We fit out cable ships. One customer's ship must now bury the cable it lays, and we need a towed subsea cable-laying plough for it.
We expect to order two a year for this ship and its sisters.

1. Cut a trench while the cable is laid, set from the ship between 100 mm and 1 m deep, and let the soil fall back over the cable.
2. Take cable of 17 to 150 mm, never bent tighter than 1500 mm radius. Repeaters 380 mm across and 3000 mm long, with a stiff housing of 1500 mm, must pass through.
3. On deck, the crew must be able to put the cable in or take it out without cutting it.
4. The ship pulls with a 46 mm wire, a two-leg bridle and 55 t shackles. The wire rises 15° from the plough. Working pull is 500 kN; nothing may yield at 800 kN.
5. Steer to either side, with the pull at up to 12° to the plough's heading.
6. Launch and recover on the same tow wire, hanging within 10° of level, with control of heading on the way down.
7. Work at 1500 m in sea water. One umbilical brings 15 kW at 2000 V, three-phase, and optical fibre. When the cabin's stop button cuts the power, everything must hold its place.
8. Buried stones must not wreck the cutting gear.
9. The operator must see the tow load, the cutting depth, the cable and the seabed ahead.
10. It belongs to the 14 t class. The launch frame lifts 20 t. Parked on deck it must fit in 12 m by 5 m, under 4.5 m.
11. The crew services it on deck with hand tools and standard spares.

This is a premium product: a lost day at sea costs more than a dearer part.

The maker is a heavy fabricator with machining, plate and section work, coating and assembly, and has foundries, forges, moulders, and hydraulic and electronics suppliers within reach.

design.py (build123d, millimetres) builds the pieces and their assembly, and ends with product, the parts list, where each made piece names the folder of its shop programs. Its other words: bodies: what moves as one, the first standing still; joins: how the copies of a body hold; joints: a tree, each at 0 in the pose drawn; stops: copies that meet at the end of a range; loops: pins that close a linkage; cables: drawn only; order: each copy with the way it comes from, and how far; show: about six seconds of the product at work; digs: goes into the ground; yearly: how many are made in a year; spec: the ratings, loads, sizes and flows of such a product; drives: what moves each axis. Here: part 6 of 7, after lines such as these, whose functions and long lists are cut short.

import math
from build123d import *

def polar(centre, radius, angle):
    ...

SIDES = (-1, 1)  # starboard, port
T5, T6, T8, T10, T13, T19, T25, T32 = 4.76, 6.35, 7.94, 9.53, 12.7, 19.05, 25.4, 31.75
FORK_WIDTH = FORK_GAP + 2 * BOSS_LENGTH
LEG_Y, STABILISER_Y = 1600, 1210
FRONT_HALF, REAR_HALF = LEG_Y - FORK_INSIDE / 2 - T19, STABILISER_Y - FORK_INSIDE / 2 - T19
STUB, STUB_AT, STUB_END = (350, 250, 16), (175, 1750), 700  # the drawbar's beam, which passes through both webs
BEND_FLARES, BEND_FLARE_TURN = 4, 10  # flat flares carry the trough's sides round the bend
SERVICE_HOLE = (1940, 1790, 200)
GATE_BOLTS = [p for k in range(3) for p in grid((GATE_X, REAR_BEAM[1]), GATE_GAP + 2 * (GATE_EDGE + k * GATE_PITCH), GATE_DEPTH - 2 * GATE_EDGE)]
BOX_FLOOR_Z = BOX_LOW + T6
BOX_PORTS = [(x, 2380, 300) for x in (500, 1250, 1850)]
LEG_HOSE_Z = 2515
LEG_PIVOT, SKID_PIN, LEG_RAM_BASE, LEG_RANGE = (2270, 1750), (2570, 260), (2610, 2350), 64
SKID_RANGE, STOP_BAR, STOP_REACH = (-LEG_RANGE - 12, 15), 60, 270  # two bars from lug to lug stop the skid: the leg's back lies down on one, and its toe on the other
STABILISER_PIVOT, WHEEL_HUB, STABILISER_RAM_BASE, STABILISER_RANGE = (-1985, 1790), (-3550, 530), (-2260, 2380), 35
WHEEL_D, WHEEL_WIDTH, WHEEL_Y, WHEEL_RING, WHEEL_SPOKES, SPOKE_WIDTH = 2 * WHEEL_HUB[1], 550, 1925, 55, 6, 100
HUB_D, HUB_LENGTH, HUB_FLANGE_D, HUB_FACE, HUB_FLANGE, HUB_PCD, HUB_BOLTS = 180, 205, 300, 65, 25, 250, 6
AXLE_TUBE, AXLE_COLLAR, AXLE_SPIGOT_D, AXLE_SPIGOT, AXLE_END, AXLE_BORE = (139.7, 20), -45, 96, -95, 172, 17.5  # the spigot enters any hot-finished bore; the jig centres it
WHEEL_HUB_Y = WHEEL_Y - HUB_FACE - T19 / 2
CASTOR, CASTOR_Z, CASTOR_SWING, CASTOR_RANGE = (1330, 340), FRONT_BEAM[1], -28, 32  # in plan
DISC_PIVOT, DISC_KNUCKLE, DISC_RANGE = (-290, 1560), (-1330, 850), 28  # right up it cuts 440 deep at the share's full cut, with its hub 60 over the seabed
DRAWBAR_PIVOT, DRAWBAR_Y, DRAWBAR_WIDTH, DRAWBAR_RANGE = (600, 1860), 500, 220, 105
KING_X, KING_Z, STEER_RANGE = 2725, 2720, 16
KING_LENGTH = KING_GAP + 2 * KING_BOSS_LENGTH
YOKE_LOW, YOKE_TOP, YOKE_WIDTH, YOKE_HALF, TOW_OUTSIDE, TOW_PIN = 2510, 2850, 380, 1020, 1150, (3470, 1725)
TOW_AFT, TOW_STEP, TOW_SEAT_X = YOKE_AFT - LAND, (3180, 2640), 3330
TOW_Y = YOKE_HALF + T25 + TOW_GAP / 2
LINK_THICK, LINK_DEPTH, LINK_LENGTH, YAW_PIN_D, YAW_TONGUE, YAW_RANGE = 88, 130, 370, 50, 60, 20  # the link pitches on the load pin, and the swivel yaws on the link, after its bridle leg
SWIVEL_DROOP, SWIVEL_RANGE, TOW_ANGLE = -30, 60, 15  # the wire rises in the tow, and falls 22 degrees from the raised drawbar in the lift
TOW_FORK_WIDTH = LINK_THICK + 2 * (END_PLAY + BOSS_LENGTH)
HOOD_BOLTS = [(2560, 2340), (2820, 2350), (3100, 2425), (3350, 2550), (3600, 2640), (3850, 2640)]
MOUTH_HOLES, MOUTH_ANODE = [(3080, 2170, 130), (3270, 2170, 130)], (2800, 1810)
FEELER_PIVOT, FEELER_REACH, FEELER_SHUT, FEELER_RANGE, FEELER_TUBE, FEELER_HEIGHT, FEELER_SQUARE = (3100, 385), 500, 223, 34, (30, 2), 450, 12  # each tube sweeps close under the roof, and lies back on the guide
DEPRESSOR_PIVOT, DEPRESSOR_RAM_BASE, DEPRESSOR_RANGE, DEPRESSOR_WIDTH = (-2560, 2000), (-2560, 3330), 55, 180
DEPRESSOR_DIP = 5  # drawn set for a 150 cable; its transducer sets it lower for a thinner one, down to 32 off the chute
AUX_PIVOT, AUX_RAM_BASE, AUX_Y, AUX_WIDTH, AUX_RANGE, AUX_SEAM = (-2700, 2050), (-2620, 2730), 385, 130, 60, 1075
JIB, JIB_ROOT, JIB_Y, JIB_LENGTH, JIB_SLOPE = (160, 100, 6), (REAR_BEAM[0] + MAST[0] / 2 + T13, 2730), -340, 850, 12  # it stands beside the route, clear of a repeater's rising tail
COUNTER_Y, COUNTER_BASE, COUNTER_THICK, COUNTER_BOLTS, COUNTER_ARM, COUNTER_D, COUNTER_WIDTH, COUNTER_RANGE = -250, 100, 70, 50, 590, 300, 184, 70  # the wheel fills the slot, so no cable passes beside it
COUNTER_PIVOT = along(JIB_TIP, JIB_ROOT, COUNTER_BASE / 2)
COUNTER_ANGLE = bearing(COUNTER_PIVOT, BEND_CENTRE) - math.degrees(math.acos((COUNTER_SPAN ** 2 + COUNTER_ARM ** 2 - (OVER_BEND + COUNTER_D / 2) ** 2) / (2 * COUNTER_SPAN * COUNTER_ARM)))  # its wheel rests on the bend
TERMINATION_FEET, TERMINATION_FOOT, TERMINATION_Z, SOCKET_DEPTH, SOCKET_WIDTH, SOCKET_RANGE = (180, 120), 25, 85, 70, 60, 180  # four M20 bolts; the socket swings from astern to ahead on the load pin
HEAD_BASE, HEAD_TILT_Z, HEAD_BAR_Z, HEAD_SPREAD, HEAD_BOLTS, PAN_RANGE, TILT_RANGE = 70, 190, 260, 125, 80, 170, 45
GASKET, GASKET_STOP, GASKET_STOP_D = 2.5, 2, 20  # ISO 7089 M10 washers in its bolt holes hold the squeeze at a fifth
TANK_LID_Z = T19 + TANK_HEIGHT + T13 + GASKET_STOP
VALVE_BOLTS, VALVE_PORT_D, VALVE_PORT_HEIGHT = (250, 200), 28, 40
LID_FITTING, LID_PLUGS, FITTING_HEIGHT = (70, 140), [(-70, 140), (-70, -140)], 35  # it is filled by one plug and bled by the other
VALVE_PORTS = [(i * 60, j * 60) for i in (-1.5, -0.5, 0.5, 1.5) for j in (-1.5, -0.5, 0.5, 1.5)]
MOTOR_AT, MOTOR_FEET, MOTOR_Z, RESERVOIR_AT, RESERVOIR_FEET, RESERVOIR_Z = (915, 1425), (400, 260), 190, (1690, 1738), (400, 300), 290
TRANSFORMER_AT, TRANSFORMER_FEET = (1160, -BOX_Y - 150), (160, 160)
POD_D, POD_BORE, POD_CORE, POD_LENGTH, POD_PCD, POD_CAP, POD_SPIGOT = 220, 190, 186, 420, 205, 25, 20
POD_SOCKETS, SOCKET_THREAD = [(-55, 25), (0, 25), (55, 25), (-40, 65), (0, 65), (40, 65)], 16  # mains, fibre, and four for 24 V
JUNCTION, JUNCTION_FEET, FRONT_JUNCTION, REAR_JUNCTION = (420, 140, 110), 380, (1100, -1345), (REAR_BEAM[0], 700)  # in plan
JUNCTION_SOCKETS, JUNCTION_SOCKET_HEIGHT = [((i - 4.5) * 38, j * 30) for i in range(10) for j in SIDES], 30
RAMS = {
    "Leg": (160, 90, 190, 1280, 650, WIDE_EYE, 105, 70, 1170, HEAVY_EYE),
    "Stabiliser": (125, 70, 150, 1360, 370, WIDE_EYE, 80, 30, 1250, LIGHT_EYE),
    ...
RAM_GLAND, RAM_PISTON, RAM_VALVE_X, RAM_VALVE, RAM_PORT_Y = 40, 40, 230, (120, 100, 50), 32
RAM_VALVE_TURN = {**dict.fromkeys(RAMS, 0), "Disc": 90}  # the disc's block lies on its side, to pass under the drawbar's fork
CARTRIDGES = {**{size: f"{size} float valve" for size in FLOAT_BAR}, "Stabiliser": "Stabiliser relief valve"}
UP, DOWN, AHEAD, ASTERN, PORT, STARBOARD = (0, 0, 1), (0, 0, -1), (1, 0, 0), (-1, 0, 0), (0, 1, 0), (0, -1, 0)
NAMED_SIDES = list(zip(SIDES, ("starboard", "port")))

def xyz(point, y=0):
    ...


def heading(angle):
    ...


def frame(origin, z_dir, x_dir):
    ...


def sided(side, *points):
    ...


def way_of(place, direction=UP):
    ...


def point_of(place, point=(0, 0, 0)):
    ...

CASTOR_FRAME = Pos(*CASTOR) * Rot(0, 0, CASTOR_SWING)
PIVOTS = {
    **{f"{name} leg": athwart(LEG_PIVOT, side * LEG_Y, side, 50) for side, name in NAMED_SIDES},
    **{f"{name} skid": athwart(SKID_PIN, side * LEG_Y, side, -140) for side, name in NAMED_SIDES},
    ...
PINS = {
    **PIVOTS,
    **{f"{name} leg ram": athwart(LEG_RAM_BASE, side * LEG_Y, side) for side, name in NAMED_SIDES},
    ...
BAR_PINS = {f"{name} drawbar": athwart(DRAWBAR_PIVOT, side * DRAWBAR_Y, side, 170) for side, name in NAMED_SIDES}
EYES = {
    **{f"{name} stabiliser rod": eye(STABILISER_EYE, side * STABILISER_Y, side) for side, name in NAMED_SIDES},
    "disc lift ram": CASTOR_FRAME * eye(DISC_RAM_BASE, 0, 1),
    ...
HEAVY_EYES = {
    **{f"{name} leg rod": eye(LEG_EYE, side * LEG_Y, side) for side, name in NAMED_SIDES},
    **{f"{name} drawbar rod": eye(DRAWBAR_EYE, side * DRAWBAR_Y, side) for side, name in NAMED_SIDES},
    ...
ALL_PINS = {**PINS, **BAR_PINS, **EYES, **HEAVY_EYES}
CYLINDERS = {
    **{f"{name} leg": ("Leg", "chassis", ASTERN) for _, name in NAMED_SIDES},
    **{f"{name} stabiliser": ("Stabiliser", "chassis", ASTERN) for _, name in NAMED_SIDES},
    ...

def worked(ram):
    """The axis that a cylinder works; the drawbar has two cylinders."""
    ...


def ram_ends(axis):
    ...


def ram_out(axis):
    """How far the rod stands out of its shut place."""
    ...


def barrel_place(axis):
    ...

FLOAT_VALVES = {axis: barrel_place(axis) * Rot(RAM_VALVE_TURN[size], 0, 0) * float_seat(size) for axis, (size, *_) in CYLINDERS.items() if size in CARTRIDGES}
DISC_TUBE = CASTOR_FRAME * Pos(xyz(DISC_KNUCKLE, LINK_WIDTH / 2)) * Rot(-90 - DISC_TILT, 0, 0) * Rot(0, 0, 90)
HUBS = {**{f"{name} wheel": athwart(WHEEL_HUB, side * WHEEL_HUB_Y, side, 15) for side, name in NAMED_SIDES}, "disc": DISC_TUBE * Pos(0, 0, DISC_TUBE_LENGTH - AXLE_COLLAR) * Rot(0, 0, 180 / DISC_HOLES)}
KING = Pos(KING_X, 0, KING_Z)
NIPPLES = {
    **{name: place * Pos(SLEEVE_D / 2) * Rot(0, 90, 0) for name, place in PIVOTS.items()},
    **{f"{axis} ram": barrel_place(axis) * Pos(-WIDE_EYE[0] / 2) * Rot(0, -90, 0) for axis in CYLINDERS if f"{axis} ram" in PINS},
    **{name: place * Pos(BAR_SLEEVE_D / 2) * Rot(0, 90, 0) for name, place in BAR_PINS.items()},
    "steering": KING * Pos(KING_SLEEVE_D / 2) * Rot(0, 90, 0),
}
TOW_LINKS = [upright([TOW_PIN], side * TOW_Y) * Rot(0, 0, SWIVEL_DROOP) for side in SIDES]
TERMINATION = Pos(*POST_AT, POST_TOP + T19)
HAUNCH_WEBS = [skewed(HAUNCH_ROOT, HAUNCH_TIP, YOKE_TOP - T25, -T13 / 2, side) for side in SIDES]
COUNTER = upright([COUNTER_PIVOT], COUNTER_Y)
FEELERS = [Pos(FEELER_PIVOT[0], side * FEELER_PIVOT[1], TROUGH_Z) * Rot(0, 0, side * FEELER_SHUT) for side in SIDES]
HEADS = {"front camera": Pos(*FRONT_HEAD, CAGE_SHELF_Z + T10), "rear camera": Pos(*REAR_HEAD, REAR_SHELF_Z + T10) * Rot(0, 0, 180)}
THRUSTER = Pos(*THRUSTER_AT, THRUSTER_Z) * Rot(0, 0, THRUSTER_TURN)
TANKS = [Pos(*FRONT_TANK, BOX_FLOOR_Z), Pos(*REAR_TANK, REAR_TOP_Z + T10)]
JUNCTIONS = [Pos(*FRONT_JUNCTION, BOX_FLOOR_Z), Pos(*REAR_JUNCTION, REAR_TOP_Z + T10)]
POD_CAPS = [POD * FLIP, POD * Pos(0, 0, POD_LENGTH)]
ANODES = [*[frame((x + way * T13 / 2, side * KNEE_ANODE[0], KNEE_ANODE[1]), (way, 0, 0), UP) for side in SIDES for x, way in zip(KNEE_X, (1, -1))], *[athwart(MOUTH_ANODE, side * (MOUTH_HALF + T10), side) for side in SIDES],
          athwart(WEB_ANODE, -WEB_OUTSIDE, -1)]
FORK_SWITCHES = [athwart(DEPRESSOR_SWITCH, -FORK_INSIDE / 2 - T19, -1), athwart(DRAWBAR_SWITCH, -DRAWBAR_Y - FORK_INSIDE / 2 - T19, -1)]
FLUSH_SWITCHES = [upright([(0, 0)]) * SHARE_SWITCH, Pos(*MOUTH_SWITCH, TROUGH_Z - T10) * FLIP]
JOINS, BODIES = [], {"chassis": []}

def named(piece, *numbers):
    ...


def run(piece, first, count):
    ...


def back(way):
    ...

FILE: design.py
def put(names, way=UP, travel=400, **joins):
    names = names.split(", ")
    JOINS.extend([name, other, kind] for kind, others in joins.items() for name in names for other in others.split(", "))
    return {"put": names, "from": list(way), "travel": travel}


def moving(body, *steps):
    """These steps' copies move as that body."""
    BODIES.setdefault(body, []).extend(name for step in steps for name in step["put"] if not name.startswith("@"))
    return list(steps)


def group(name, *steps):
    return {"group": name, "steps": list(steps)}


# The four sizes of pin: their places, and their boss or lug, bush, pin and bolt, and how far the pin comes
KITS = [
    (PINS, "Fork boss", "Pivot bush", "Pivot pin", "Pin bolt", FORK_WIDTH + 5), (BAR_PINS, "Drawbar boss", "Drawbar bush", "Drawbar pin", "Drawbar pin bolt", FORK_WIDTH + 5),
    (EYES, "Cylinder lug", "Eye bush", "Eye pin", "Eye pin screw", 130), (HEAVY_EYES, "Heavy cylinder lug", "Heavy eye bush", "Heavy eye pin", "Heavy pin screw", 150),
]


def kit(pin):
    """A pin's number among those of its size, the way to its head, and the rest of its kit."""
    return next((list(places).index(pin) + 1, way_of(places[pin]), *pieces) for places, *pieces in KITS if pin in places)


def bosses(pin, near, far):
    """Both bosses go in from the side of the pin's head, and are bored in line after welding."""
    k, way, boss, *_ = kit(pin)
    return [put(f"{boss}-{2 * k}", way, 450, weld=far), put(f"{boss}-{2 * k - 1}", way, 100, weld=near)]


def sleeve_of(pivot):
    return f"{'Drawbar' if pivot in BAR_PINS else 'Pivot'} sleeve-{kit(pivot)[0]}"


def sleeve(pivot, sides):
    return put(sleeve_of(pivot), kit(pivot)[1], 260, weld=sides)


def nipple(pin, travel=15):
    return put(f"Grease nipple-{list(NIPPLES).index(pin) + 1}", way_of(NIPPLES[pin]), travel)


def bushed(pin, seat):
    """Two flanged bushes and their grease nipple for a main pin, or one self-lubricating bush for an eye pin."""
    k, way, _, bush, *_ = kit(pin)
    if pin not in NIPPLES:
        return [put(f"{bush}-{k}", way, 100, press=seat)]
    return [put(f"{bush}-{2 * k - 1}", way, 100, press=seat), put(f"{bush}-{2 * k}", back(way), 100, press=seat), nipple(pin)]


def bushes(pivot):
    return bushed(pivot, sleeve_of(pivot))


def lugs(pin, seat):
    k, _, lug, *_ = kit(pin)
    return [put(f"{lug}-{n}", way_of(ALL_PINS[pin], PORT), 60, weld=seat) for n in (2 * k, 2 * k - 1)]


def pinned(name, body):
    """A pin and the two bolts in its flange, which stay with the body of the fork."""
    k, way, _, _, pin, bolt, travel = kit(name)
    return moving(body, put(f"{pin}-{k}", way, travel), put(run(bolt, 2 * k - 1, 2), way, 40))


def cylinder(axis):
    size = CYLINDERS[axis][0]
    k = [name for name in CYLINDERS if CYLINDERS[name][0] == size].index(axis) + 1
    return [f"{size} cylinder barrel-{k}", f"{size} cylinder rod-{k}"]


def swung_in(pin, angle, *moves):
    """A way in, from the place outward: a turn about that pin, and then straight moves."""
    return {"turn": {"at": point_of(ALL_PINS[pin]), "axis": way_of(ALL_PINS[pin]), "angle": angle}, "path": [list(move) for move in moves]}


def ram_fitted(axis, way=None, **way_in):
    barrel, rod = cylinder(axis)
    BODIES[f"{axis} barrel"], BODIES[f"{axis} rod"] = [barrel], [rod]
    valve = [put(named(CARTRIDGES[CYLINDERS[axis][0]], barrel.split("-")[-1]), way_of(FLOAT_VALVES[axis]), 40)] if axis in FLOAT_VALVES else []
    return [group(f"{axis} cylinder", put(f"{barrel}, {rod}"), *moving(f"{axis} barrel", *bushed(f"{axis} ram", barrel), *valve), *moving(f"{axis} rod", *bushed(f"{axis} rod", rod))),
            put(f"@{axis} cylinder", way, 300) if way else {"put": [f"@{axis} cylinder"], **way_in}, *pinned(f"{axis} ram", CYLINDERS[axis][1]), *pinned(f"{axis} rod", worked(axis))]


def hub_fitted(wheel, arm):
    """The hub with its bearings and seal slides onto the axle; the lock nut clamps the cones. It is filled with oil and bled before its plugs go in."""
    k, way = list(HUBS).index(wheel) + 1, way_of(HUBS[wheel])
    hub, cap = f"Hub-{k}", f"Hub cap-{k}"
    cups, cones = [f"Bearing cup-{n}" for n in (2 * k - 1, 2 * k)], [f"Bearing cone-{n}" for n in (2 * k - 1, 2 * k)]
    JOINS.extend([cup, hub, "press"] for cup in cups)
    BODIES.setdefault(wheel, []).extend(cups)
    BODIES.setdefault(arm, []).extend(cones)
    return [
        group(f"{wheel} hub", *moving(wheel, put(hub)), put(f"{cups[0]}, {cones[0]}", back(way), 60), *moving(arm, put(f"Cone spacer-{k}", way, 180)), put(f"{cups[1]}, {cones[1]}", way, 100),
              *moving(wheel, put(f"Hub seal-{k}", back(way), 30, press=hub))),
        put(f"@{wheel} hub", way, 220), *moving(arm, put(f"Axle nut-{k}", way, 70), put(f"Hub encoder-{k}", way, 70)),
        group(f"{wheel} cap", *moving(wheel, put(cap), put(f"Hub O-ring-{k}", back(way), 20), put(f"Encoder magnet-{k}", back(way), 20, glue=cap))),
        put(f"@{wheel} cap", way, 40), *moving(wheel, put(run("Hub cap screw", 4 * k - 3, 4), way, 40), put(f"Hub compensator-{k}, {run('Oil plug', 2 * k - 1, 2)}", way, 20)),
        put(f"@{wheel}", way, 500), *moving(wheel, put(run("Hub bolt", HUB_BOLTS * (k - 1) + 1, HUB_BOLTS), way, 60)),
    ]


AFT_WEBS, KNEES = ("Starboard aft web-1", "Aft web-1"), (("Fore knee-1", "Knee-1"), ("Port knee-1", "Port knee-2"))


def beam_and_share():
    starboard, port = AFT_WEBS
    return [
        put(starboard), put("Fore web-1", AHEAD, weld=starboard),
        put("Aft keel-1", PORT, weld=starboard), put("Fore keel-1", PORT, weld="Fore web-1, Aft keel-1"),
        put("Cable bend-1", PORT, weld=starboard), put("Trough floor-1", PORT, weld="Fore web-1, Cable bend-1"), put("Cable flap-1", PORT, weld="Cable bend-1"),
        put("Bulkhead-1, Bulkhead-2", PORT, weld="Fore web-1, Trough floor-1"), put("Aft bulkhead-1, Aft bulkhead-2", PORT, weld=f"{starboard}, Aft keel-1"),
        put("Starboard share side-1", STARBOARD, weld=starboard), put("Cable chute-1", PORT, weld="Starboard share side-1, Cable bend-1"),
        put(port, PORT, weld="Aft keel-1, Cable bend-1, Aft bulkhead-1, Aft bulkhead-2"), put("Fore web-2", PORT, weld=f"{port}, Fore keel-1, Trough floor-1"),
        put("Point cheek-1", STARBOARD, weld="Starboard share side-1"), put("Heel-1", PORT, weld="Starboard share side-1, Point cheek-1"),
        put("Port share side-1", PORT, weld=f"{port}, Heel-1, Cable chute-1"), put("Point cheek-2", PORT, weld="Port share side-1, Heel-1"),
        put("Point and ramp-1", PORT, 700, weld="Point cheek-1, Point cheek-2, Port share side-1"),
        put("Knife back-1", STARBOARD, weld=f"Starboard share side-1, Point and ramp-1, {starboard}"), put("Knife-1", STARBOARD, weld=f"Knife back-1, Point and ramp-1, {starboard}"),
        put("Knife cheek-1", PORT, 700, weld="Knife-1, Port share side-1, Aft keel-1"), put("Share rail-1", STARBOARD, weld="Starboard share side-1"),
        put("Drawbar beam-1", PORT, 2 * STUB_END, weld="Fore web-1, Fore web-2"), put("Front cross beam-1", AHEAD, weld="Fore web-1, Fore web-2"),
        put("Beam strap-1", DOWN, weld="Fore keel-1, Fore web-1, Fore web-2, Front cross beam-1"), *[put(f"Beam gusset-{k}", UP, weld=f"Fore web-{k}, Front cross beam-1") for k in (1, 2)],
        *[put(f"Bend flare-{BEND_FLARES * k + n + 1}", (0, side, 0), weld=AFT_WEBS[k] + (f", Bend flare-{BEND_FLARES * k + n}" if n else "")) for k, side in enumerate(SIDES) for n in range(BEND_FLARES)],
        put("Trough rib-1", PORT, weld=port),
        *[step for k, side in enumerate(SIDES, 1) for step in (
            put(f"Outrigger-{k}", (0, side, 0), weld=f"Fore web-{k}"), put(f"Trough flare-{2 * k - 1}", UP, weld=f"{AFT_WEBS[k - 1]}, Fore web-{k}"),
            put(f"Trough flare-{2 * k}", UP, weld=f"Fore web-{k}, Trough flare-{2 * k - 1}"), put(f"Trough shelf-{k}", (0, side, 0), weld=AFT_WEBS[k - 1]))],
        put("Trough side-1", STARBOARD, weld="Trough shelf-1, Trough flare-1, Drawbar beam-1"), put("Port trough side-1", PORT, weld="Trough shelf-2, Trough flare-3, Drawbar beam-1, Trough rib-1"),
        put("Inner gate link-1, Outer gate link-1"), put("Trough collar-1", ASTERN), put(run("Gate bolt", 1, len(GATE_BOLTS)), STARBOARD, 70),
        put("Rear cross beam-1", PORT, 2 * REAR_HALF, weld="Trough side-1, Trough collar-1"),
        put(", ".join(KNEES[0]), STARBOARD, 1000, weld=f"{starboard}, Rear cross beam-1, Trough side-1"), put(", ".join(KNEES[1]), DOWN, weld="Rear cross beam-1, Trough collar-1"),
        put("Repeater guide-1", STARBOARD, weld="Knee-1, Share rail-1"),
    ]


def chassis_side(k, side, name):
    out, inner, outer = (0, side, 0), 2 * k - 1, 2 * k
    back_wall, rear_wall, floor = ("Box back-1", "Port box back-1")[k - 1], ("Box rear-1", "Port box rear-1")[k - 1], f"{name.capitalize()} box floor-1"
    trough_side, knees = ("Trough side-1", "Port trough side-1")[k - 1], KNEES[k - 1]
    brackets, forks, rear = named("Leg bracket", inner, outer).split(", "), named("Drawbar fork", inner, outer).split(", "), named("Stabiliser bracket", inner, outer).split(", ")
    blind_boss, open_boss = bosses(f"{name} leg", *brackets[::-1])  # the one that ends inside the cross beam is welded on both faces first
    return [
        put(forks[0], out, weld=f"Drawbar beam-1, {trough_side}"), put(forks[1], out, weld="Drawbar beam-1"), *bosses(f"{name} drawbar", *forks[::-1]), put(f"Beam diaphragm-{k}", out, 100, weld="Drawbar beam-1"),
        group(f"{name} inner bracket", put(brackets[0], weld="Front cross beam-1"), blind_boss), put(f"@{name} inner bracket", out), put(f"Leg gusset-{k}", UP, weld=f"Front cross beam-1, {brackets[0]}"),
        put(run("Bracket spacer", 3 * k - 2, 2), out, weld=brackets[0]), put(brackets[1], out, weld=run("Bracket spacer", 3 * k - 2, 2)),
        open_boss, *bosses(f"{name} leg ram", *brackets[::-1]), put(f"Bracket rib-{k}", out, 100, weld=brackets[1]),
        put(rear[0], out, weld=", ".join(("Rear cross beam-1", *knees))), put(f"Bracket spacer-{3 * k}, Bracket box-{k}", out, weld=rear[0]), put(rear[1], out, weld=f"Bracket spacer-{3 * k}, Bracket box-{k}"),
        *bosses(f"{name} stabiliser", *rear[::-1]), *bosses(f"{name} stabiliser ram", *rear[::-1]),
        put(back_wall, UP, 900, weld=f"Outrigger-{k}"), put(f"Box front-{k}", ASTERN, weld=f"{back_wall}, {brackets[0]}, {brackets[1]}"),
        put(floor, out, weld=back_wall), put(rear_wall, ASTERN, weld=f"{back_wall}, {floor}"), put(f"Box roof-{k}", UP, weld=f"{back_wall}, {rear_wall}"),
        put(f"Box face-{k}", out, weld=f"{floor}, {rear_wall}, Box front-{k}, Box roof-{k}"),
        *[put(f"Box {rail}-{k}", out, weld=f"Box face-{k}") for rail in ("sill", "lintel", "rear post", "front post")],
    ]


def fittings_welded():
    beam, sides, rear_posts = "Rear cross beam-1", "Bellmouth side-1, Bellmouth side-2", run("Rear cage post", 1, 4)
    return [
        put("Castor fork-1", DOWN, weld="Outrigger-2"), put("Castor fork-2", PORT, weld="Outrigger-2"), *bosses("castor", "Castor fork-1", "Castor fork-2"),
        put("Castor stop-1", ASTERN, 100, weld="Outrigger-2"), put("Castor stop-2", PORT, 100, weld="Fore web-2"),
        put("Depressor fork-1", ASTERN, weld=beam), put("Depressor fork-2", ASTERN, weld=beam), *bosses("depressor", "Depressor fork-1", "Depressor fork-2"),
        put("Auxiliary share fork-1", UP, 800, weld=beam), put("Auxiliary share fork-2", ASTERN, weld=beam),
        *bosses("auxiliary share", "Auxiliary share fork-2", "Auxiliary share fork-1"), *bosses("auxiliary share ram", "Auxiliary share fork-2", "Auxiliary share fork-1"),
        put("Cylinder pad-1, Cylinder pad-2", AHEAD, weld=beam), *lugs("starboard drawbar ram", "Cylinder pad-1"), *lugs("port drawbar ram", "Cylinder pad-2"),
        put("Tank seat-1, Junction box seat-1", weld=beam), put("Mast foot-1", weld=beam), put("Mast-1", weld="Mast foot-1"), put("Mast fork-1, Mast fork-2", UP, weld="Mast-1"), *bosses("depressor ram", "Mast fork-1", "Mast fork-2"), put("Mast cap-1", weld="Mast-1"),
        put("Jib foot-1", AHEAD, weld="Mast-1"), put("Counter jib-1", AHEAD, weld="Jib foot-1"), put("Jib end-1", AHEAD, weld="Counter jib-1"),
        put("Thruster pedestal-1", weld="Bracket box-2"), put("Pedestal cap-1", weld="Thruster pedestal-1"),
        put("Umbilical post-1", weld=beam), put("Post cap-1", weld="Umbilical post-1"), put("Post tie-1", ASTERN, 200, weld="Umbilical post-1, Mast fork-1"),
        put("Guard stub-1", AHEAD, weld=beam), put("Guard rail-1", AHEAD, weld="Umbilical post-1"),
        put("Guard post-1", AHEAD, weld="Guard stub-1, Guard rail-1"), put("Guard brace-1", STARBOARD, weld="Guard post-1, Umbilical post-1"), put("Box stay-1", UP, weld="Guard post-1, Box rear-1"),
        put("Rear cage shelf-1", ASTERN, weld="Umbilical post-1"), put(rear_posts, UP, weld="Rear cage shelf-1"),
        put("Rear cage cross bar-1", ASTERN, 150, weld="Rear cage post-2, Rear cage post-4, Umbilical post-1"), put(run("Rear cage hoop", 1, 2), ASTERN, 600, weld=rear_posts),
        put(sides, AHEAD, weld="Front cross beam-1"), put("Bellmouth floor-1", UP, 800, weld=sides), put("Bellmouth lip-1", AHEAD, weld=f"Bellmouth floor-1, {sides}"),
        *[put(f"Bellmouth guide-{k}", UP, 800, weld=f"Bellmouth floor-1, Trough flare-{2 * k}, Bellmouth side-{k}") for k in (1, 2)],
        *[step for k in (1, 2) for step in (put(f"Throat cheek-{k}", UP, 500, weld="Front cross beam-1"), put(f"Throat ramp-{k}", UP, 500, weld=f"Throat cheek-{k}, Bellmouth guide-{k}, Bellmouth floor-1"))],
    ]


def boxed(first, last, strips, way):
    """A box link: strips on one side plate, then the other side plate."""
    return [put(first), *[put(strip, way, 250, weld=first) for strip in strips.split(", ")], put(last, way, 250, weld=strips)]


def hood():
    posts = run("Cage post", 1, 4)
    return [group(
        "hood", *boxed("Hood cheek-1", "Hood cheek-2", "Bellmouth roof-1", PORT), put("Bellmouth deck-1", UP, weld="Hood cheek-1, Hood cheek-2"), put(posts, UP, weld="Bellmouth deck-1"), put("Cage shelf-1", AHEAD, 700, weld=posts),
        put(run("Cage brace", 1, 2), STARBOARD, weld="Cage post-1, Cage post-2"), put(run("Cage brace", 3, 2), PORT, weld="Cage post-3, Cage post-4"),
        put(run("Cage cross bar", 1, 3), AHEAD, weld="Cage post-2, Cage post-4"), put(run("Cage hoop", 1, 3), ASTERN, 900, weld=posts), put(run("Cage back bar", 1, 2), UP, 700, weld=run("Cage hoop", 1, 3)),
        put("Horn stay-1", AHEAD, weld="Cage cross bar-3"), put("Bellmouth horn-1", AHEAD, 700, weld="Bellmouth roof-1, Bellmouth deck-1, Cage shelf-1, Horn stay-1"), put(run("Horn cheek", 1, 2), AHEAD, 700, weld="Bellmouth horn-1")),
        put("@hood", UP, 600), *[put(run("Hood bolt", 1 + k * len(HOOD_BOLTS), len(HOOD_BOLTS)), (0, side, 0), 40) for k, side in enumerate(SIDES)]]


def limbs(k, side, name):
    out, inner, outer = (0, side, 0), 2 * k - 1, 2 * k
    leg, skid, arm, wheel = f"{name} leg", f"{name} skid", f"{name} stabiliser", f"{name} wheel"
    leg_sides, arm_sides, sole = named("Leg side", inner, outer), named("Stabiliser side", inner, outer), f"Skid sole-{k}"
    rings = named("Wheel ring", inner, outer)
    return [
        group(leg, *moving(leg, *boxed(*leg_sides.split(", "), f"Leg back-{k}, Leg front-{k}, Leg sole-{k}", out), sleeve(leg, leg_sides), sleeve(skid, leg_sides), *lugs(f"{leg} rod", f"Leg front-{k}"), *bushes(leg), *bushes(skid))),
        group(skid, *moving(
            skid, put(sole), put(f"Skid nose-{k}", AHEAD, weld=sole), put(named("Skid rail", inner, outer), weld=f"{sole}, Skid nose-{k}"), put(named("Skid lug", inner, outer), weld=sole),
            *[put(run("Skid rib", 2 * n - 1, 2), weld=f"{sole}, Skid lug-{n}, Skid rail-{n}") for n in (inner, outer)], put(named("Skid stop", inner, outer), weld=named("Skid lug", inner, outer)),
            put(f"Skid heel-{k}", weld=f"{sole}, {named('Skid lug', inner, outer)}, {named('Skid rail', inner, outer)}"),
            *bosses(skid, f"Skid lug-{outer}", f"Skid lug-{inner}"))),
        put(f"@{leg}", heading(-20), 600), *pinned(leg, "chassis"), *ram_fitted(leg, AHEAD), put(f"@{skid}", heading(-80), 400), *pinned(skid, skid),
        group(arm, *moving(arm, *boxed(*arm_sides.split(", "), f"Stabiliser top-{k}, Stabiliser bottom-{k}", out), sleeve(arm, arm_sides), put(f"Wheel axle tube-{k}", out, weld=arm_sides),
                           put(f"Stub axle-{k}", out, 100, weld=f"Wheel axle tube-{k}"), *lugs(f"{arm} rod", f"Stabiliser top-{k}"), *bushes(arm))),
        group(wheel, *moving(wheel, put(f"Wheel spider-{k}"), put(f"Wheel rim-{inner}", way_of(HUBS[wheel], AHEAD), weld=f"Wheel spider-{k}"),
                             put(f"Wheel rim-{outer}", way_of(HUBS[wheel], ASTERN), weld=f"Wheel spider-{k}, Wheel rim-{inner}"),
                             *[put(ring_name, way, 60, weld=named("Wheel rim", inner, outer)) for ring_name, way in zip(rings.split(", "), (out, back(out)))])),
        put(f"@{arm}", ASTERN), *pinned(arm, "chassis"), *ram_fitted(arm, heading(150)), *hub_fitted(wheel, arm),
    ]


def disc_gear():
    out, decks, sides = way_of(CASTOR_FRAME, PORT), "Castor deck-1, Castor deck-2", "Disc arm side-1, Disc arm side-2"
    return [
        group("disc arm", *moving("disc lift", *boxed(*sides.split(", "), "Disc arm top-1, Disc arm strip-1", out), sleeve("disc lift", sides), put("Disc axle tube-1", out, weld="Disc arm side-2"),
                                  put("Stub axle-3", way_of(DISC_TUBE), 100, weld="Disc axle tube-1"), put("Low lug-1, Low lug-2", way_of(EYES["disc lift rod"], PORT), 60, weld="Disc arm top-1"), *bushes("disc lift"))),
        group("disc", *moving("disc", put("Disc half-1"), put("Disc half-2", way_of(HUBS["disc"], UP), weld="Disc half-1"))),
        group("castor", *moving("castor", *boxed("Castor cheek-1", "Castor cheek-2", f"Castor seat-1, {decks}", out), sleeve("castor", decks), *bosses("disc lift", "Castor cheek-2", "Castor cheek-1"),
                                *lugs("disc lift ram", "Castor seat-1"), *bushes("castor")),
              put("@disc arm", DOWN), *pinned("disc lift", "castor"), *ram_fitted("disc lift", way_of(CASTOR_FRAME, heading(140)))),
        put("@castor", PORT), *pinned("castor", "chassis"), *hub_fitted("disc", "disc lift"),
    ]


def rear_gear():
    sides, uppers, lowers = "Depressor side-1, Depressor side-2", "Auxiliary upper side-1, Auxiliary upper side-2", "Auxiliary lower side-1, Auxiliary lower side-2"
    rims = "Auxiliary top-1, Auxiliary front-1, Auxiliary tail-1"
    return [
        group("auxiliary share", *moving(
            "auxiliary share", *boxed(*uppers.split(", "), rims, PORT), put("Auxiliary lower side-1", DOWN, weld="Auxiliary upper side-1"), put("Auxiliary sole-1", DOWN, weld="Auxiliary lower side-1"),
            put("Auxiliary lower side-2", PORT, weld="Auxiliary upper side-2, Auxiliary sole-1"), put("Auxiliary blade-1", AHEAD, weld=lowers), put("Auxiliary wear pad-1", STARBOARD, weld="Auxiliary upper side-1"),
            sleeve("auxiliary share", uppers), *lugs("auxiliary share rod", "Auxiliary top-1"), *bushes("auxiliary share"))),
        group("depressor", *moving("depressor", *boxed(*sides.split(", "), "Depressor back-1, Depressor front-1", PORT), put("Depressor shoe-1", DOWN, weld=sides), sleeve("depressor", sides),
                                   *lugs("depressor rod", "Depressor back-1"), *bushes("depressor"))),
        put("@depressor", heading(150), 800), *pinned("depressor", "chassis"), *ram_fitted("depressor", ASTERN),
        put("@auxiliary share", ASTERN, 800), *pinned("auxiliary share", "chassis"), *ram_fitted("auxiliary share", UP),
    ]


def tow_arm(k, side):
    out, plate, cover, boss = (0, side, 0), f"Tow plate-{k}", f"Tow cover-{k}", 2 * len(PINS) + 2 * k
    inside = f"Tow top strip-{k}, Tow jaw strip-{k}, {run('Tow stop', 2 * k - 1, 2)}"
    return [put(plate, out, weld="Yoke flange-1, Yoke deck-1, Yoke web-1, Yoke web-2"), put(f"Haunch sole-{k}", DOWN, weld=f"Yoke flange-1, {plate}"),
            put(f"Haunch web-{k}", way_of(HAUNCH_WEBS[k - 1], (0, 0, side)), weld=f"Yoke deck-1, Yoke web-2, Haunch sole-{k}, {plate}"), put(f"Fork boss-{boss}", out, weld=plate), put(inside, out, weld=plate),
            put(f"Tow rib-{k}", out, weld=f"{plate}, Tow jaw strip-{k}"), put(cover, out, weld=f"{inside}, Tow rib-{k}"),
            put(f"Tow aft strip-{k}", heading(190), 200, weld=f"{plate}, {cover}"), put(f"Fork boss-{boss - 1}, Cover rib-{k}", out, weld=cover), put(f"Tow sensor seat-{k}", ASTERN, weld=f"{plate}, {cover}")]


def swivel(k, side, name):
    out = (0, side, 0)
    BODIES[f"{name} swivel"], BODIES[f"{name} yaw"] = [f"Tow link-{k}"], [f"Tow swivel-{k}"]
    return [put(f"Tow link-{k}, Tow swivel-{k}", heading(SWIVEL_DROOP + SWIVEL_RANGE / 2), 500),
            *moving("steering", put(f"Load pin-{k}", out, 220), put(run("Pin bolt", 2 * len(PINS) + 2 * k - 1, 2), out, 40), put(f"Tow angle sensor-{k}", ASTERN, 90))]


def drawbar_arm(k, side, name):
    out, inner, outer, strips, ribs = (0, side, 0), f"Drawbar side-{2 * k - 1}", f"Drawbar side-{2 * k}", f"Drawbar top-{k}, Drawbar bottom-{k}", run("Drawbar rib", 2 * k - 1, 2)
    steering_ribs = [run("Drawbar rib", 5, 2)] if side < 0 else []
    return [put(strips, out, weld=inner), put(ribs, out, weld=f"{inner}, Drawbar top-{k}"), *[put(names, out, weld=inner) for names in steering_ribs],
            put(outer, out, weld=", ".join((strips, ribs, *steering_ribs, "Nose plate-1"))), sleeve(f"{name} drawbar", f"{inner}, {outer}")]


def tow_gear():
    sides, flanges, plates = run("Drawbar side", 1, 4), "Yoke flange-1, Yoke deck-1", "Nose plate-1, Nose plate-2"
    return [
        group("yoke", *moving("steering", *boxed("Yoke flange-1", "Yoke deck-1", "Yoke web-1, Yoke web-2", UP),
                              *[put(f"Yoke rib-{k}", (0, side, 0), weld=f"{flanges}, Yoke web-1, Yoke web-2") for k, side in enumerate(SIDES, 1)],
                              put("King sleeve-1", UP, 450, weld=flanges), *tow_arm(1, -1), *tow_arm(2, 1),
                              put("Steering seat-1", DOWN, weld="Yoke flange-1, Tow plate-1"), put("Steering gusset-1", DOWN, weld="Yoke flange-1, Steering seat-1"), *lugs("steering rod", "Steering seat-1"),
                              put("King bush-1", UP, 150, press="King sleeve-1"), put("King bush-2", DOWN, 150, press="King sleeve-1"), put("King seal-1", UP, 30), put("King seal-2", DOWN, 30), nipple("steering", 60))),
        group("drawbar", *moving(
            "drawbar", put("Nose plate-1"), put("Drawbar side-1, Drawbar side-3", weld="Nose plate-1"), put("Nose aft web-1", weld="Nose plate-1, Drawbar side-1, Drawbar side-3"),
            *[step for k, (side, name) in enumerate(NAMED_SIDES, 1) for step in drawbar_arm(k, side, name)],
            put("Nose plate-2", weld=f"{sides}, Nose aft web-1"), put("Nose fore web-1", AHEAD, 700, weld=f"{plates}, {sides}"), put("Nose rib-1, Nose rib-2", AHEAD, 700, weld=f"{plates}, Nose fore web-1"),
            put("King boss-1", UP, 100, weld="Nose plate-2"), put("King boss-2", DOWN, 100, weld="Nose plate-1"), put(run("Keeper chock", 1, 4), UP, 100, weld="Nose plate-2"),
            *lugs("starboard drawbar rod", "Drawbar top-1"), *lugs("port drawbar rod", "Drawbar top-2"), *lugs("steering ram", "Drawbar side-2"), *bushes("starboard drawbar"), *bushes("port drawbar")),
            put("@yoke", AHEAD, 500), *moving("drawbar", put("King pin-1", UP, KING_LENGTH + 10), put("King keeper-1", UP, 150), put(run("Keeper bolt", 1, 4), UP, 70)),
            *ram_fitted("steering", **swung_in("steering rod", -12, (-350, 0, 0), (0, -300, 0)))),
        put("@drawbar", UP, 1200), *pinned("starboard drawbar", "chassis"), *pinned("port drawbar", "chassis"),
        *ram_fitted("starboard drawbar", **swung_in("starboard drawbar ram", 6, (200, 0, 20), (0, -250, 0), (0, 0, 1500))), *ram_fitted("port drawbar", heading(75)),
        *[step for k, (side, name) in enumerate(NAMED_SIDES, 1) for step in swivel(k, side, name)],
    ]


def feeler(k, name):
    body = f"{name} feeler"
    BODIES[body] = [f"Feeler shaft-{k}"]
    return [group(body, *moving(body, put(f"Feeler arm-{k}"), put(f"Feeler tube-{k}", weld=f"Feeler arm-{k}"))),
            put(f"Feeler sensor-{k}, Feeler shaft-{k}", UP, 600), put(run("Sensor screw", 2 * k - 1, 2), DOWN, 30), put(f"@{body}", DOWN), *moving(body, put(f"Feeler nut-{k}", DOWN, 40))]


def valve_tank(k):
    return [group(f"valve lid {k}", put(f"Valve tank lid-{k}"), put(f"Valve tank gasket-{k}", DOWN, 20), put(run("Gasket stop", 12 * k - 11, 12), DOWN, 20), put(f"Valve pack-{k}", DOWN, 60), put(run("Lid bolt", 12 * k - 11, 4), UP, 40)),
            group(f"valve tank {k}", put(f"Valve tank base-{k}"), put(f"Valve tank wall-{k}", weld=f"Valve tank base-{k}"), put(f"Valve tank flange-{k}", weld=f"Valve tank wall-{k}"),
                  put(f"@valve lid {k}", UP, 450), put(run("Lid bolt", 12 * k - 7, 8), UP, 40), put(f"Hose adaptor-{k}, {run('Oil plug', 2 * (len(HUBS) + k) - 1, 2)}", UP, 20))]


def steered(names, *moves):
    """A step whose way has corners, from the place outward."""
    return {"put": names.split(", "), "path": [list(move) for move in moves]}


def through_door(name, side, aft=0):
    return steered(name, (-aft, 0, 125), (0, side * 900, 0))

def equipment():
    BODIES["thruster"], BODIES["counter arm"], BODIES["counter wheel"] = ["Thruster propeller-1"], ["Counter arm-1"], ["Counter wheel-1"]
    BODIES["umbilical"] = ["Umbilical socket-1"]
    for k, head in enumerate(HEADS, 1):
        BODIES[f"{head} pan"], BODIES[f"{head} tilt"] = [f"Pan body-{k}"], [f"Tilt cradle-{k}", f"Camera-{k}", f"Lamp-{k}", f"Camera screw-{k}", f"Camera screw-{k + 3}"]
    return [
        {"put": f"{run('Port guard', 1, 3)}, {run('Web guard', 1, 2)}, {run('Hose guard', 1, 3)}".split(", "), "in_place": "wound"},  # strips, pushed on round the edge
        *valve_tank(1), *valve_tank(2),
        group("electronics", put("Pod connector cap-1"), put("Pod O-ring-2", ASTERN, 30), put(f"Mains socket-1, Fibre socket-1, {run('Pod socket', 1, 4)}", AHEAD, 30), put("Pod tray-1", ASTERN, 50), put(run("Tray screw", 1, 2), ASTERN, 30),
              put("Earth washer-1", UP, 10), put("Earth screw-1", UP, 15), put("Earth nut-1", DOWN, 15),
              put("Fibre multiplexer-1", DOWN, 50), put(run("Module screw", 3, 2), UP, 20),
              put(run("Board standoff", 1, 4), UP, 20), put("Valve driver board-1", UP, 30), put(run("Board standoff", 5, 4), UP, 20), put("Valve driver board-2", UP, 30), put(run("Board screw", 1, 4), UP, 20)),
        group("pod end", put("Pod blank cap-1"), put("Pod O-ring-1", AHEAD, 30), put("Power supply-1", AHEAD, 50), put(run("Module screw", 1, 2), AHEAD, 70), put("Relief valve-1, Pod anode-1", ASTERN, 20)),
        group("pod", put("Pod tube-1"), put("Pod clamp-1", ASTERN, 150, clamp="Pod tube-1"), put("Pod clamp-2", AHEAD, 150, clamp="Pod tube-1"),
              put("@electronics", AHEAD, 300), put(run("Pod screw", 5, 4), AHEAD, 40), put("@pod end", ASTERN, 100), put(run("Pod screw", 1, 4), ASTERN, 40)),
        through_door("Junction box-1", -1), put("Junction box-2"), through_door("@pod", -1), through_door("Transformer-1", -1), through_door("@valve tank 1", -1),
        *[through_door(unit, 1, 120) for unit in ("Reservoir-1", "Power pack-1")],
        put("@valve tank 2", AHEAD, 500), put("Thruster duct-1, Thruster propeller-1"), put("Umbilical termination-1, Umbilical socket-1"), put(run("Termination bolt", 1, 4), UP, 60),
        *[step for k, head in enumerate(HEADS, 1) for step in (
            group(head, put(f"Pan base-{k}, Pan body-{k}, Tilt cradle-{k}"), put(f"Camera-{k}, Lamp-{k}"), put(named("Camera screw", k, k + 3), DOWN, 30)), put(f"@{head}", way_of(HEADS[head], AHEAD) if k == 2 else UP, 500 if k == 2 else 950))],
        *[put(run("Mounting bolt", first, count), DOWN, 40) for first, count in ((1, 8), (9, 8), (17, 6), (23, 4), (31, 6))], put(run("Mounting bolt", 27, 2), DOWN, 600),
        steered(run("Mounting bolt", 29, 2), (0, 0, -60), (-700, 0, 0)),
        put("Counter base-1, Counter arm-1, Counter wheel-1", UP, 1800), put(run("Mounting bolt", 37, 2), heading(-JIB_SLOPE), 40),
        steered(run("Sonar head", 1, 2), (0, 0, 15), (400, 0, 0)), put("Compass-1, Camera-3, Lamp-3", UP, 100), put(run("Sensor screw", 5, 6), DOWN, 30),
        put(run("Lamp", 4, 2), AHEAD, 300), put(named("Camera screw", 3, 6, 7, 8), DOWN, 30), put("Echo sounder-1", DOWN, 50),
        *[steered(f"Anode-{k}", [20 * v for v in way_of(place)], (0, 0, -600)) for k, place in enumerate(ANODES, 1)],
        *[put(switch, way_of(place), 80) for switch, place in zip(("Depressor switch-1", "Drawbar switch-1", "Cable switch-1"), FORK_SWITCHES + FLUSH_SWITCHES[1:])],
        steered("Share switch-1", [150 * v for v in way_of(FLUSH_SWITCHES[0])], (0, -500, 0)),
        *[step for k, side in enumerate(SIDES, 1) for step in (put(f"Aft door-{k}, Fore door-{k}", (0, side, 0)), put(run("Door bolt", 8 * k - 7, 8), (0, side, 0), 40))],
    ]


ORDER = [
    *beam_and_share(), *[step for k, (side, name) in enumerate(NAMED_SIDES, 1) for step in chassis_side(k, side, name)], *fittings_welded(),
    *[step for k, (_, name) in enumerate(NAMED_SIDES, 1) for step in feeler(k, name)], *hood(), *disc_gear(), *equipment(), *rear_gear(), *tow_gear(),
    *[step for k, (side, name) in enumerate(NAMED_SIDES, 1) for step in limbs(k, side, name)],
]
del BODIES["chassis"][:]


# Joints and drives
RATED_BAR, PEAK_BAR, PUMP_FLOW = 200, 250, 25  # the pump's flow in litres a minute
HOLD_BAR = 320


def hinge(name, on, place, axis, span=None, **more):
    return {"name": name, "type": "hinge", "on": on, "moves": name, "at": list(place), "axis": list(axis), **({"range": list(span)} if span else {}), **more}


# Each axis that a cylinder works: the body that carries it, a point on it, its direction and its range
AXES = {
    **{f"{name} leg": ("chassis", xyz(LEG_PIVOT, side * LEG_Y), STARBOARD, (0, LEG_RANGE)) for side, name in NAMED_SIDES},
    **{f"{name} stabiliser": ("chassis", xyz(STABILISER_PIVOT, side * STABILISER_Y), PORT, (0, STABILISER_RANGE)) for side, name in NAMED_SIDES},
    "drawbar": ("chassis", xyz(DRAWBAR_PIVOT), STARBOARD, (0, DRAWBAR_RANGE)),
    "steering": ("drawbar", point_of(KING), UP, (-STEER_RANGE, STEER_RANGE)),
    "disc lift": ("castor", point_of(PIVOTS["disc lift"]), way_of(PIVOTS["disc lift"]), (0, DISC_RANGE)),
    "depressor": ("chassis", xyz(DEPRESSOR_PIVOT), PORT, (-DEPRESSOR_DIP, DEPRESSOR_RANGE)),
    "auxiliary share": ("chassis", xyz(AUX_PIVOT, AUX_Y), PORT, (0, AUX_RANGE)),
}


def ram_joints(ram):
    base, stroke, out = ram_ends(ram)[0], RAMS[CYLINDERS[ram][0]][4], ram_out(ram)
    return [hinge(f"{ram} barrel", CYLINDERS[ram][1], point_of(base), way_of(base)),
            {"name": f"{ram} rod", "type": "slide", "on": f"{ram} barrel", "moves": f"{ram} rod", "at": point_of(base), "axis": way_of(barrel_place(ram), AHEAD), "range": [-out, stroke - out]}]


def lever(ram, angle):
    """The distance of a cylinder's line from its axis."""
    _, at, way, _ = AXES[worked(ram)]
    base, rod = (end.position - Vector(at) for end in ram_ends(ram))
    return abs(base.cross((rod.rotate(Axis((0, 0, 0), way), angle) - base).normalized()).dot(Vector(way)))


def ram_drive(axis):
    """Torque from the rod side's area on the shortest lever; speed from the pump's flow into the full bore on the longest.
    The drawbar's is that with which the full bores hold it down in the tow. Its lever shortens as it rises, to a sixth of that torque on the rod side when it is right up.
    The depressor, the disc and the stabilisers lift with theirs, and press down only as their cartridge valves allow."""
    rams = [ram for ram in CYLINDERS if worked(ram) == axis]
    (bore, rod, *_), (low, high) = RAMS[CYLINDERS[rams[0]][0]], AXES[axis][3]
    levers = [len(rams) * lever(rams[0], angle) for angle in range(low, high + 1)]
    per_bar = math.pi / 4 * (bore ** 2 * levers[0] if axis == "drawbar" else (bore ** 2 - rod ** 2) * min(levers)) / 10 / 1000
    speed = math.degrees(PUMP_FLOW * 1e6 / 60 / (math.pi / 4 * bore ** 2) / max(levers))
    return {"joint": axis, "by": cylinder(rams[0]), "rated": round(RATED_BAR * per_bar, -3), "peak": round(PEAK_BAR * per_bar, -3), "speed": round(speed, 1), "brake": True}


JOINTS = [
    hinge("castor", "chassis", (*CASTOR, CASTOR_Z), UP, (0, CASTOR_RANGE), holds_by="load"),
    *[hinge(axis, *AXES[axis]) for axis in AXES],
    *[joint for ram in CYLINDERS for joint in ram_joints(ram)],
    hinge("disc", "disc lift", point_of(HUBS["disc"]), way_of(HUBS["disc"])),
    hinge("thruster", "chassis", point_of(THRUSTER), way_of(THRUSTER, PORT)),
    hinge("umbilical", "chassis", point_of(TERMINATION, (0, 0, TERMINATION_Z)), PORT, (0, SOCKET_RANGE), holds_by="load"),
    hinge("counter arm", "chassis", point_of(COUNTER), PORT, (0, COUNTER_RANGE), holds_by="load"),
    hinge("counter wheel", "counter arm", xyz(polar(COUNTER_PIVOT, COUNTER_ARM, COUNTER_ANGLE)), PORT),
    *[joint for head, place in HEADS.items() for joint in (
        hinge(f"{head} pan", "chassis", point_of(place), UP, (-PAN_RANGE, PAN_RANGE)),
        hinge(f"{head} tilt", f"{head} pan", point_of(place, (0, 0, HEAD_TILT_Z)), way_of(place, PORT), (-TILT_RANGE, TILT_RANGE)))],
    *[joint for (side, name), place, link in zip(NAMED_SIDES, FEELERS, TOW_LINKS) for joint in (
        hinge(f"{name} skid", f"{name} leg", xyz(SKID_PIN, side * LEG_Y), STARBOARD, SKID_RANGE, holds_by="load", after={f"{name} leg": LEG_RANGE}),
        hinge(f"{name} wheel", f"{name} stabiliser", xyz(WHEEL_HUB, side * WHEEL_Y), PORT),
        hinge(f"{name} swivel", "steering", xyz(TOW_PIN, side * TOW_Y), STARBOARD, (0, SWIVEL_RANGE), holds_by="load"),
        hinge(f"{name} yaw", f"{name} swivel", point_of(link, (LINK_LENGTH, 0, 0)), way_of(link, PORT), (-YAW_RANGE, YAW_RANGE), holds_by="load"),
        hinge(f"{name} feeler", "chassis", point_of(place), (0, 0, -side), (0, FEELER_RANGE), holds_by="load"))],
]
STOPS = [
    {"joint": "castor", "at": 0, "between": ["Castor deck-1", "Castor stop-1"]}, {"joint": "castor", "at": CASTOR_RANGE, "between": ["Castor cheek-1", "Castor stop-2"]},
    *[{"joint": "umbilical", "at": at, "between": ["Umbilical socket-1", "Umbilical termination-1"]} for at in (0, SOCKET_RANGE)],
    {"joint": "counter arm", "at": 0, "between": ["Counter wheel-1", "Cable bend-1"]},
    *[stop for k, (_, name) in enumerate(NAMED_SIDES, 1) for end in (0, 1) for stop in (
        {"joint": f"{name} skid", "at": SKID_RANGE[end], "between": [f"Skid stop-{2 * k - 1 + end}", f"Leg side-{2 * k - 1}"]},
        {"joint": f"{name} swivel", "at": end * SWIVEL_RANGE, "between": [f"Tow link-{k}", f"Tow stop-{2 * k - 1 + end}"]},
        {"joint": f"{name} yaw", "at": SIDES[end] * YAW_RANGE, "between": [f"Tow swivel-{k}", f"Tow link-{k}"]},
        {"joint": f"{name} feeler", "at": end * FEELER_RANGE, "between": [f"Feeler tube-{k}", "Bellmouth floor-1"]})],
]
# A cylinder's brake is its overcentre valve, a camera head's is its worm gear, and the drawbar's drive names one of its two cylinders
DRIVES = [
    *[ram_drive(axis) for axis in AXES],
    {"joint": "thruster", "by": ["Thruster duct-1", "Thruster propeller-1"], "rated": 110, "peak": 140, "speed": 3750},
    *[drive for k, head in enumerate(HEADS, 1) for drive in (
        {"joint": f"{head} pan", "by": [f"Pan base-{k}", f"Pan body-{k}"], "rated": 20, "peak": 30, "speed": 20, "brake": True},
        {"joint": f"{head} tilt", "by": [f"Pan body-{k}", f"Tilt cradle-{k}"], "rated": 20, "peak": 30, "speed": 20, "brake": True})],
]


# Hoses and cables
MAIN_HOSE, HOSE, POWER, MULTICORE, LEAD, WIRE = (28, "#dcd8cc plastic"), (22, "#dcd8cc plastic"), (24, "black rubber"), (20, "black rubber"), (10, "black rubber"), (3, "#c0281e plastic")
OIL_LINE, SUCTION_HOSE = (16, "#dcd8cc plastic"), (40, "black rubber")
LIVE, NEUTRAL, EARTH_WIRE, FIBRE, BUS = (3, "brown plastic"), (3, "blue plastic"), (3, "green and yellow plastic"), (2, "orange plastic"), (3, "grey plastic")
BEND_DIAMETERS, LOOP = 5, 400
LANES, LANES_TAKEN = sorted(((i, j) for i in range(-2, 3) for j in range(-2, 3)), key=lambda lane: math.hypot(*lane)), {}


def cable(kind, *stretches):
    """A line through the corners of (body, corners, ...). Where it passes to the next body, the first corner is a wide free loop."""
    corners = [(body, Vector(point)) for body, *ways in stretches for way in ways for point in way]
    ways = [b - a for (_, a), (_, b) in zip(corners, corners[1:])]
    turns = [0, *(math.radians(into.get_angle(out)) for into, out in zip(ways, ways[1:])), 0]
    leads = [kind[0] * BEND_DIAMETERS * max(0.2, math.tan(turn / 2)) if 0 < k < len(ways) else 0 for k, turn in enumerate(turns)]
    through = [(*corners[0], ways[0])]
    for k, (body, point) in enumerate(corners[1:-1], 1):
        into, out, before = ways[k - 1].normalized(), ways[k].normalized(), corners[k - 1][0]
        room = 0.95 * min(ways[n].length * leads[k] / (leads[n] + leads[n + 1]) for n in (k - 1, k))
        lead = min(room, leads[k] if body == before else LOOP)
        crown = [(body, point + (out - into).normalized() * lead * math.tan(turns[k] / 4), into + out)] if body == before and turns[k] > 1.4 else []
        through += [(before, point - into * lead, into), *crown, (body, point + out * lead, out)]
    through.append((*corners[-1], ways[-1]))
    return {"d": kind[0], "finish": kind[1], "through": [[body, [round(v, 2) for v in point], [round(v, 4) for v in way.normalized()]] for body, point, way in through]}


def via(route, way=1):
    """The next free lane of a route (pitch of its lanes, corners); way -1 runs it backward."""
    pitch, *corners = route
    LANES_TAKEN[route] = LANES_TAKEN.get(route, -1) + 1
    i, j = LANES[LANES_TAKEN[route]]
    return [Vector(corner) + Vector(i + j, i - j, i) * pitch for corner in corners[::way]]


def outlet(place, point, way, reach):
    """From a port or socket of a unit, straight out."""
    return [point_of(place, point), point_of(place, Vector(point) + Vector(way) * reach)]


def inlet(*port):
    return outlet(*port)[::-1]


def inside(place, *points):
    return [point_of(place, point) for point in points]


def tank_port(k, reach=130):
    return outlet(TANKS[k], (*FREE_PORTS[k].pop(), TANK_LID_Z - GASKET_STOP + VALVE_PORT_HEIGHT), UP, reach)


def junction_socket(k, reach=130):
    return outlet(JUNCTIONS[k], (*FREE_SOCKETS[k].pop(), JUNCTION[2] + JUNCTION_SOCKET_HEIGHT), UP, reach)


def pod_socket(k):
    return outlet(POD_CAPS[1], (*POD_SOCKETS[k], POD_CAP + 40), UP, 110)


FREE_PORTS, FREE_SOCKETS = [VALVE_PORTS[::-1], list(VALVE_PORTS)], [list(JUNCTION_SOCKETS), list(JUNCTION_SOCKETS)]
MOTOR, RESERVOIR, TRANSFORMER = Pos(*MOTOR_AT, BOX_FLOOR_Z), Pos(*RESERVOIR_AT, BOX_FLOOR_Z), Pos(*TRANSFORMER_AT, BOX_FLOOR_Z)
MID_PORT, FORE_PORT = BOX_PORTS[1][:2], BOX_PORTS[2][:2]
MID_EXIT = (14, xyz(MID_PORT, -1380), xyz(MID_PORT, -1130))
FORE_EXIT = (20, xyz(FORE_PORT, -1380), xyz(FORE_PORT, -1130))
PORT_ENTRY = (24, xyz(FORE_PORT, 1130), xyz(FORE_PORT, 1380))
CROSSING = (20, xyz(SERVICE_HOLE, -1130), xyz(SERVICE_HOLE, 0), xyz(SERVICE_HOLE, 300))
TRUNK = (24, (1440, -1130, 1965), (1440, -230, 1965), (-600, -230, 1950), (-1100, -230, 1900), (-1440, -230, 1800), (-1600, -250, 1630), (-1700, -730, 1700), (-1715, -740, 2560))  # under the flares, outside the cable's way
POST_RUN = (24, (-1715, -740, 3330), (-1880, -750, 3680))
BOW_RUN = (11, (1450, -1130, 2040), (1450, -480, 2040), (2650, -480, 2040))
CAGE_RUN = (8, (2800, -500, 2170), xyz(MOUTH_HOLES[1], -500), xyz(MOUTH_HOLES[1], -680), (3370, -660, 2330), (3370, -660, 2790), (3290, -480, 2790))
DRAWBAR_RUN = (11, (1330, -720, 2720), (1080, -740, 2380), (850, -790, 2120))
PIVOT_LOOP = (14, (480, -820, 1880), (1000, -1000, 1800))
AFT_RUN = (12, (-2290, 200, 2720))
AFT_HOSES = (20, (-2330, -520, 3110), (-2330, -400, 2860))
MAST_RUN = (12, (-2230, 260, 3400), (-2230, 260, 2900))


def ram_lines(axis, *stretches, top=False):
    """Two hoses and the transducer's lead, side by side, into a cylinder's valve block: into its top, or into the end that faces the base pin.
    The first stretch is a function that gives the way from the valve tank or, for the lead, from the junction box."""
    size = CYLINDERS[axis][0]
    place, seat = barrel_place(axis) * Rot(RAM_VALVE_TURN[size], 0, 0), RAMS[size][2] / 2
    port, way = ((RAM_VALVE_X, seat + RAM_VALVE[2]), UP) if top else ((RAM_VALVE_X - RAM_VALVE[0] / 2, seat + RAM_VALVE[2] / 2 + 5), ASTERN)
    return [cable(kind, *[(body, [Vector(p) + Vector(way_of(place, PORT)) * y for p in points] if not callable(points) else points(kind)) for body, points in stretches],
                  (f"{axis} barrel", inlet(place, xyz(port, y), way, RAM_LOOPS[axis]))) for kind, y in ((HOSE, -RAM_PORT_Y), (LEAD, 0), (HOSE, RAM_PORT_Y))]


def from_front(*routes):
    return lambda kind: [*(junction_socket(0, 400) if kind == LEAD else tank_port(0)), *[corner for route in routes for corner in via(route)]]


def from_rear(*routes):
    return lambda kind: [*junction_socket(1), *via(AFT_RUN)] if kind == LEAD else [*tank_port(1), *[corner for route in routes for corner in via(route)]]


def drawbar_link(y):
    """One of the two hoses that put the port drawbar cylinder in parallel with the starboard one, over the trough."""
    port = (RAM_VALVE_X - RAM_VALVE[0] / 2, RAMS["Drawbar"][2] / 2 + RAM_VALVE[2] / 2 + 5)
    ends = [outlet(barrel_place(f"{name} drawbar"), xyz(port, side * y), ASTERN, 140) for side, name in NAMED_SIDES]
    return cable(HOSE, ("starboard drawbar barrel", ends[0]), ("chassis", [(*end[1][:2], 3050 + y) for end in ends]), ("port drawbar barrel", ends[1][::-1]))


RAM_LOOPS = {**{f"{name} leg": 340 for _, name in NAMED_SIDES}, **{f"{name} stabiliser": 400 for _, name in NAMED_SIDES}, "starboard drawbar": 260, "steering": 300, "disc lift": 90, "depressor": 170, "auxiliary share": 380}
HOSES = [
    cable(SUCTION_HOSE, ("chassis", outlet(RESERVOIR, (-330, 120, MOTOR_Z), ASTERN, RESERVOIR_AT[0] - MOTOR_AT[0]), inside(MOTOR, (-330, 55, MOTOR_Z)))),
    *[cable(MAIN_HOSE, ("chassis", end, via(PORT_ENTRY, -1), [xyz(SERVICE_HOLE, 1130)], via(CROSSING, -1), via(FORE_EXIT, -1), tank_port(0)[::-1]))
      for end in (outlet(MOTOR, (-330, 0, MOTOR_Z + 55), UP, 380), outlet(RESERVOIR, (-250, 0, RESERVOIR_Z + 260), UP, 200))],
    *[cable(MAIN_HOSE, ("chassis", tank_port(0), via(MID_EXIT), via(TRUNK), [(-1690 + k * 40, -700, 3180)], tank_port(1, 200)[::-1])) for k in range(2)],
    *[cable(OIL_LINE, ("chassis", outlet(RESERVOIR, (-100 - 60 * k, 0, RESERVOIR_Z + 260), UP, 200), via(PORT_ENTRY, -1), [xyz(SERVICE_HOLE, 1130)], via(CROSSING, -1), *way,
                       inlet(TANKS[k], (*LID_FITTING, TANK_LID_Z + T10 + FITTING_HEIGHT), UP, 110)))
      for k, way in enumerate(([via(FORE_EXIT, -1)], [[(1900, -1130, 2030), (1600, -1130, 2030)], via(TRUNK)[1:], [(-1715, -700, 3090)]]))],
    *ram_lines("starboard leg", ("chassis", from_front()), ("chassis", [(1960, -LEG_Y, LEG_HOSE_Z), (2290, -LEG_Y, LEG_HOSE_Z + 30)])),
    *ram_lines("port leg", ("chassis", from_front(FORE_EXIT, CROSSING, (20, xyz(SERVICE_HOLE, 1080)), PORT_ENTRY)), ("chassis", [(1880, LEG_Y, LEG_HOSE_Z), (2290, LEG_Y, LEG_HOSE_Z + 30)])),
    *ram_lines("disc lift", ("chassis", from_front(FORE_EXIT, CROSSING, (24, xyz(SERVICE_HOLE, 760), (1900, 760, 1540)))), ("castor", inside(CASTOR_FRAME, (0, 420, 1560), (-400, 290, 1640)))),
    *ram_lines("steering", ("chassis", from_front(MID_EXIT, (20, (1250, -1100, 1850), (900, -1000, 1760)))), ("drawbar", [(470, -860, 1880), (850, -800, 2160), (1080, -780, 2330)])),
    *ram_lines("starboard drawbar", ("chassis", from_rear()), ("chassis", lambda kind: [(-2290, -300, 2720), (-1800, -260, 3050)] if kind == LEAD else []), ("chassis", [(-1420, -640, 3050)]), top=True),
    *[drawbar_link(y) for y in (-RAM_PORT_Y, RAM_PORT_Y)],
    *ram_lines("starboard stabiliser", ("chassis", from_rear()), ("chassis", lambda kind: [(-2330, -1050, 2720)] if kind == LEAD else [(-1900, -1000, 3080), (-1900, -1270, 3050)]), ("chassis", [(-2330, -1270, 2800)])),
    *ram_lines("port stabiliser", ("chassis", from_rear(AFT_HOSES)), ("chassis", [(-2330, 1150, 2820)])),
    *ram_lines("depressor", ("chassis", from_rear(AFT_HOSES)), ("chassis", [(-2820, -300, 2860)]), top=True),
    *ram_lines("auxiliary share", ("chassis", from_rear(AFT_HOSES)), ("chassis", [(-2330, 0, 2900), (-2200, 230, 3060)])),
    *[cable(HOSE, ("chassis", tank_port(1), via(AFT_HOSES), [(-2330, 300, 2860 + 30 * side), (-1900, 640, 2880 + 30 * side)], inlet(THRUSTER, (30 * side, -260, 0), STARBOARD, 140))) for side in SIDES],
]


def wheel_lead(side, name):
    hub = HUBS[f"{name} wheel"]
    return cable(LEAD, (f"{name} stabiliser", outlet(hub, (0, 0, AXLE_END - 18), DOWN, WHEEL_HUB_Y + AXLE_END - 18 - 1030), sided(side, (-3100, 1085, 480), (-2330, 1085, 1300))),
                 ("chassis", sided(side, (-1990, 960, 1560), (-2280, 960, 2000), (-2280, 960, 2700)), via(AFT_RUN), junction_socket(1)[::-1]))


def tow_leads(side, pin):
    amplifier = frame((TOW_SEAT_X - T10, side * TOW_Y, TOW_PIN[1]), ASTERN, (0, side, 0))
    return [cable(LEAD, ("steering", outlet(pin, (0, 0, TOW_FORK_WIDTH / 2 + 40), UP, 60), inlet(amplifier, (75, 0, 120), AHEAD, 120))),
            cable(LEAD, ("steering", outlet(amplifier, (0, 0, 290), UP, 90), sided(side, (2900, TOW_Y, 2300), (2460, TOW_Y, 2560), (2460, TOW_Y, 2920), (2640, 820, 2920))),
                  ("drawbar", sided(side, (2480, 620, 3120), (2080, 560, 3000)), [(2000, -720, 2980)], via(DRAWBAR_RUN)), ("chassis", via(PIVOT_LOOP), via(MID_EXIT, -1), junction_socket(0)[::-1]))]


def head_leads(head, place):
    return [cable(LEAD, (f"{head} tilt", outlet(place, (-length / 2, side * HEAD_SPREAD, HEAD_BAR_Z + 60), ASTERN, 150 - length / 2)), (f"{head} pan", inside(place, (-190, side * 60, 130), (-100, side * 15, 110), (-42, side * 15, 110))))
            for side, length in ((-1, 200), (1, 130))]


def front_lead(*ways):
    return cable(LEAD, ("chassis", junction_socket(0, 400), *ways))


def rear_lead(*ways):
    return cable(LEAD, ("chassis", junction_socket(1), *ways))
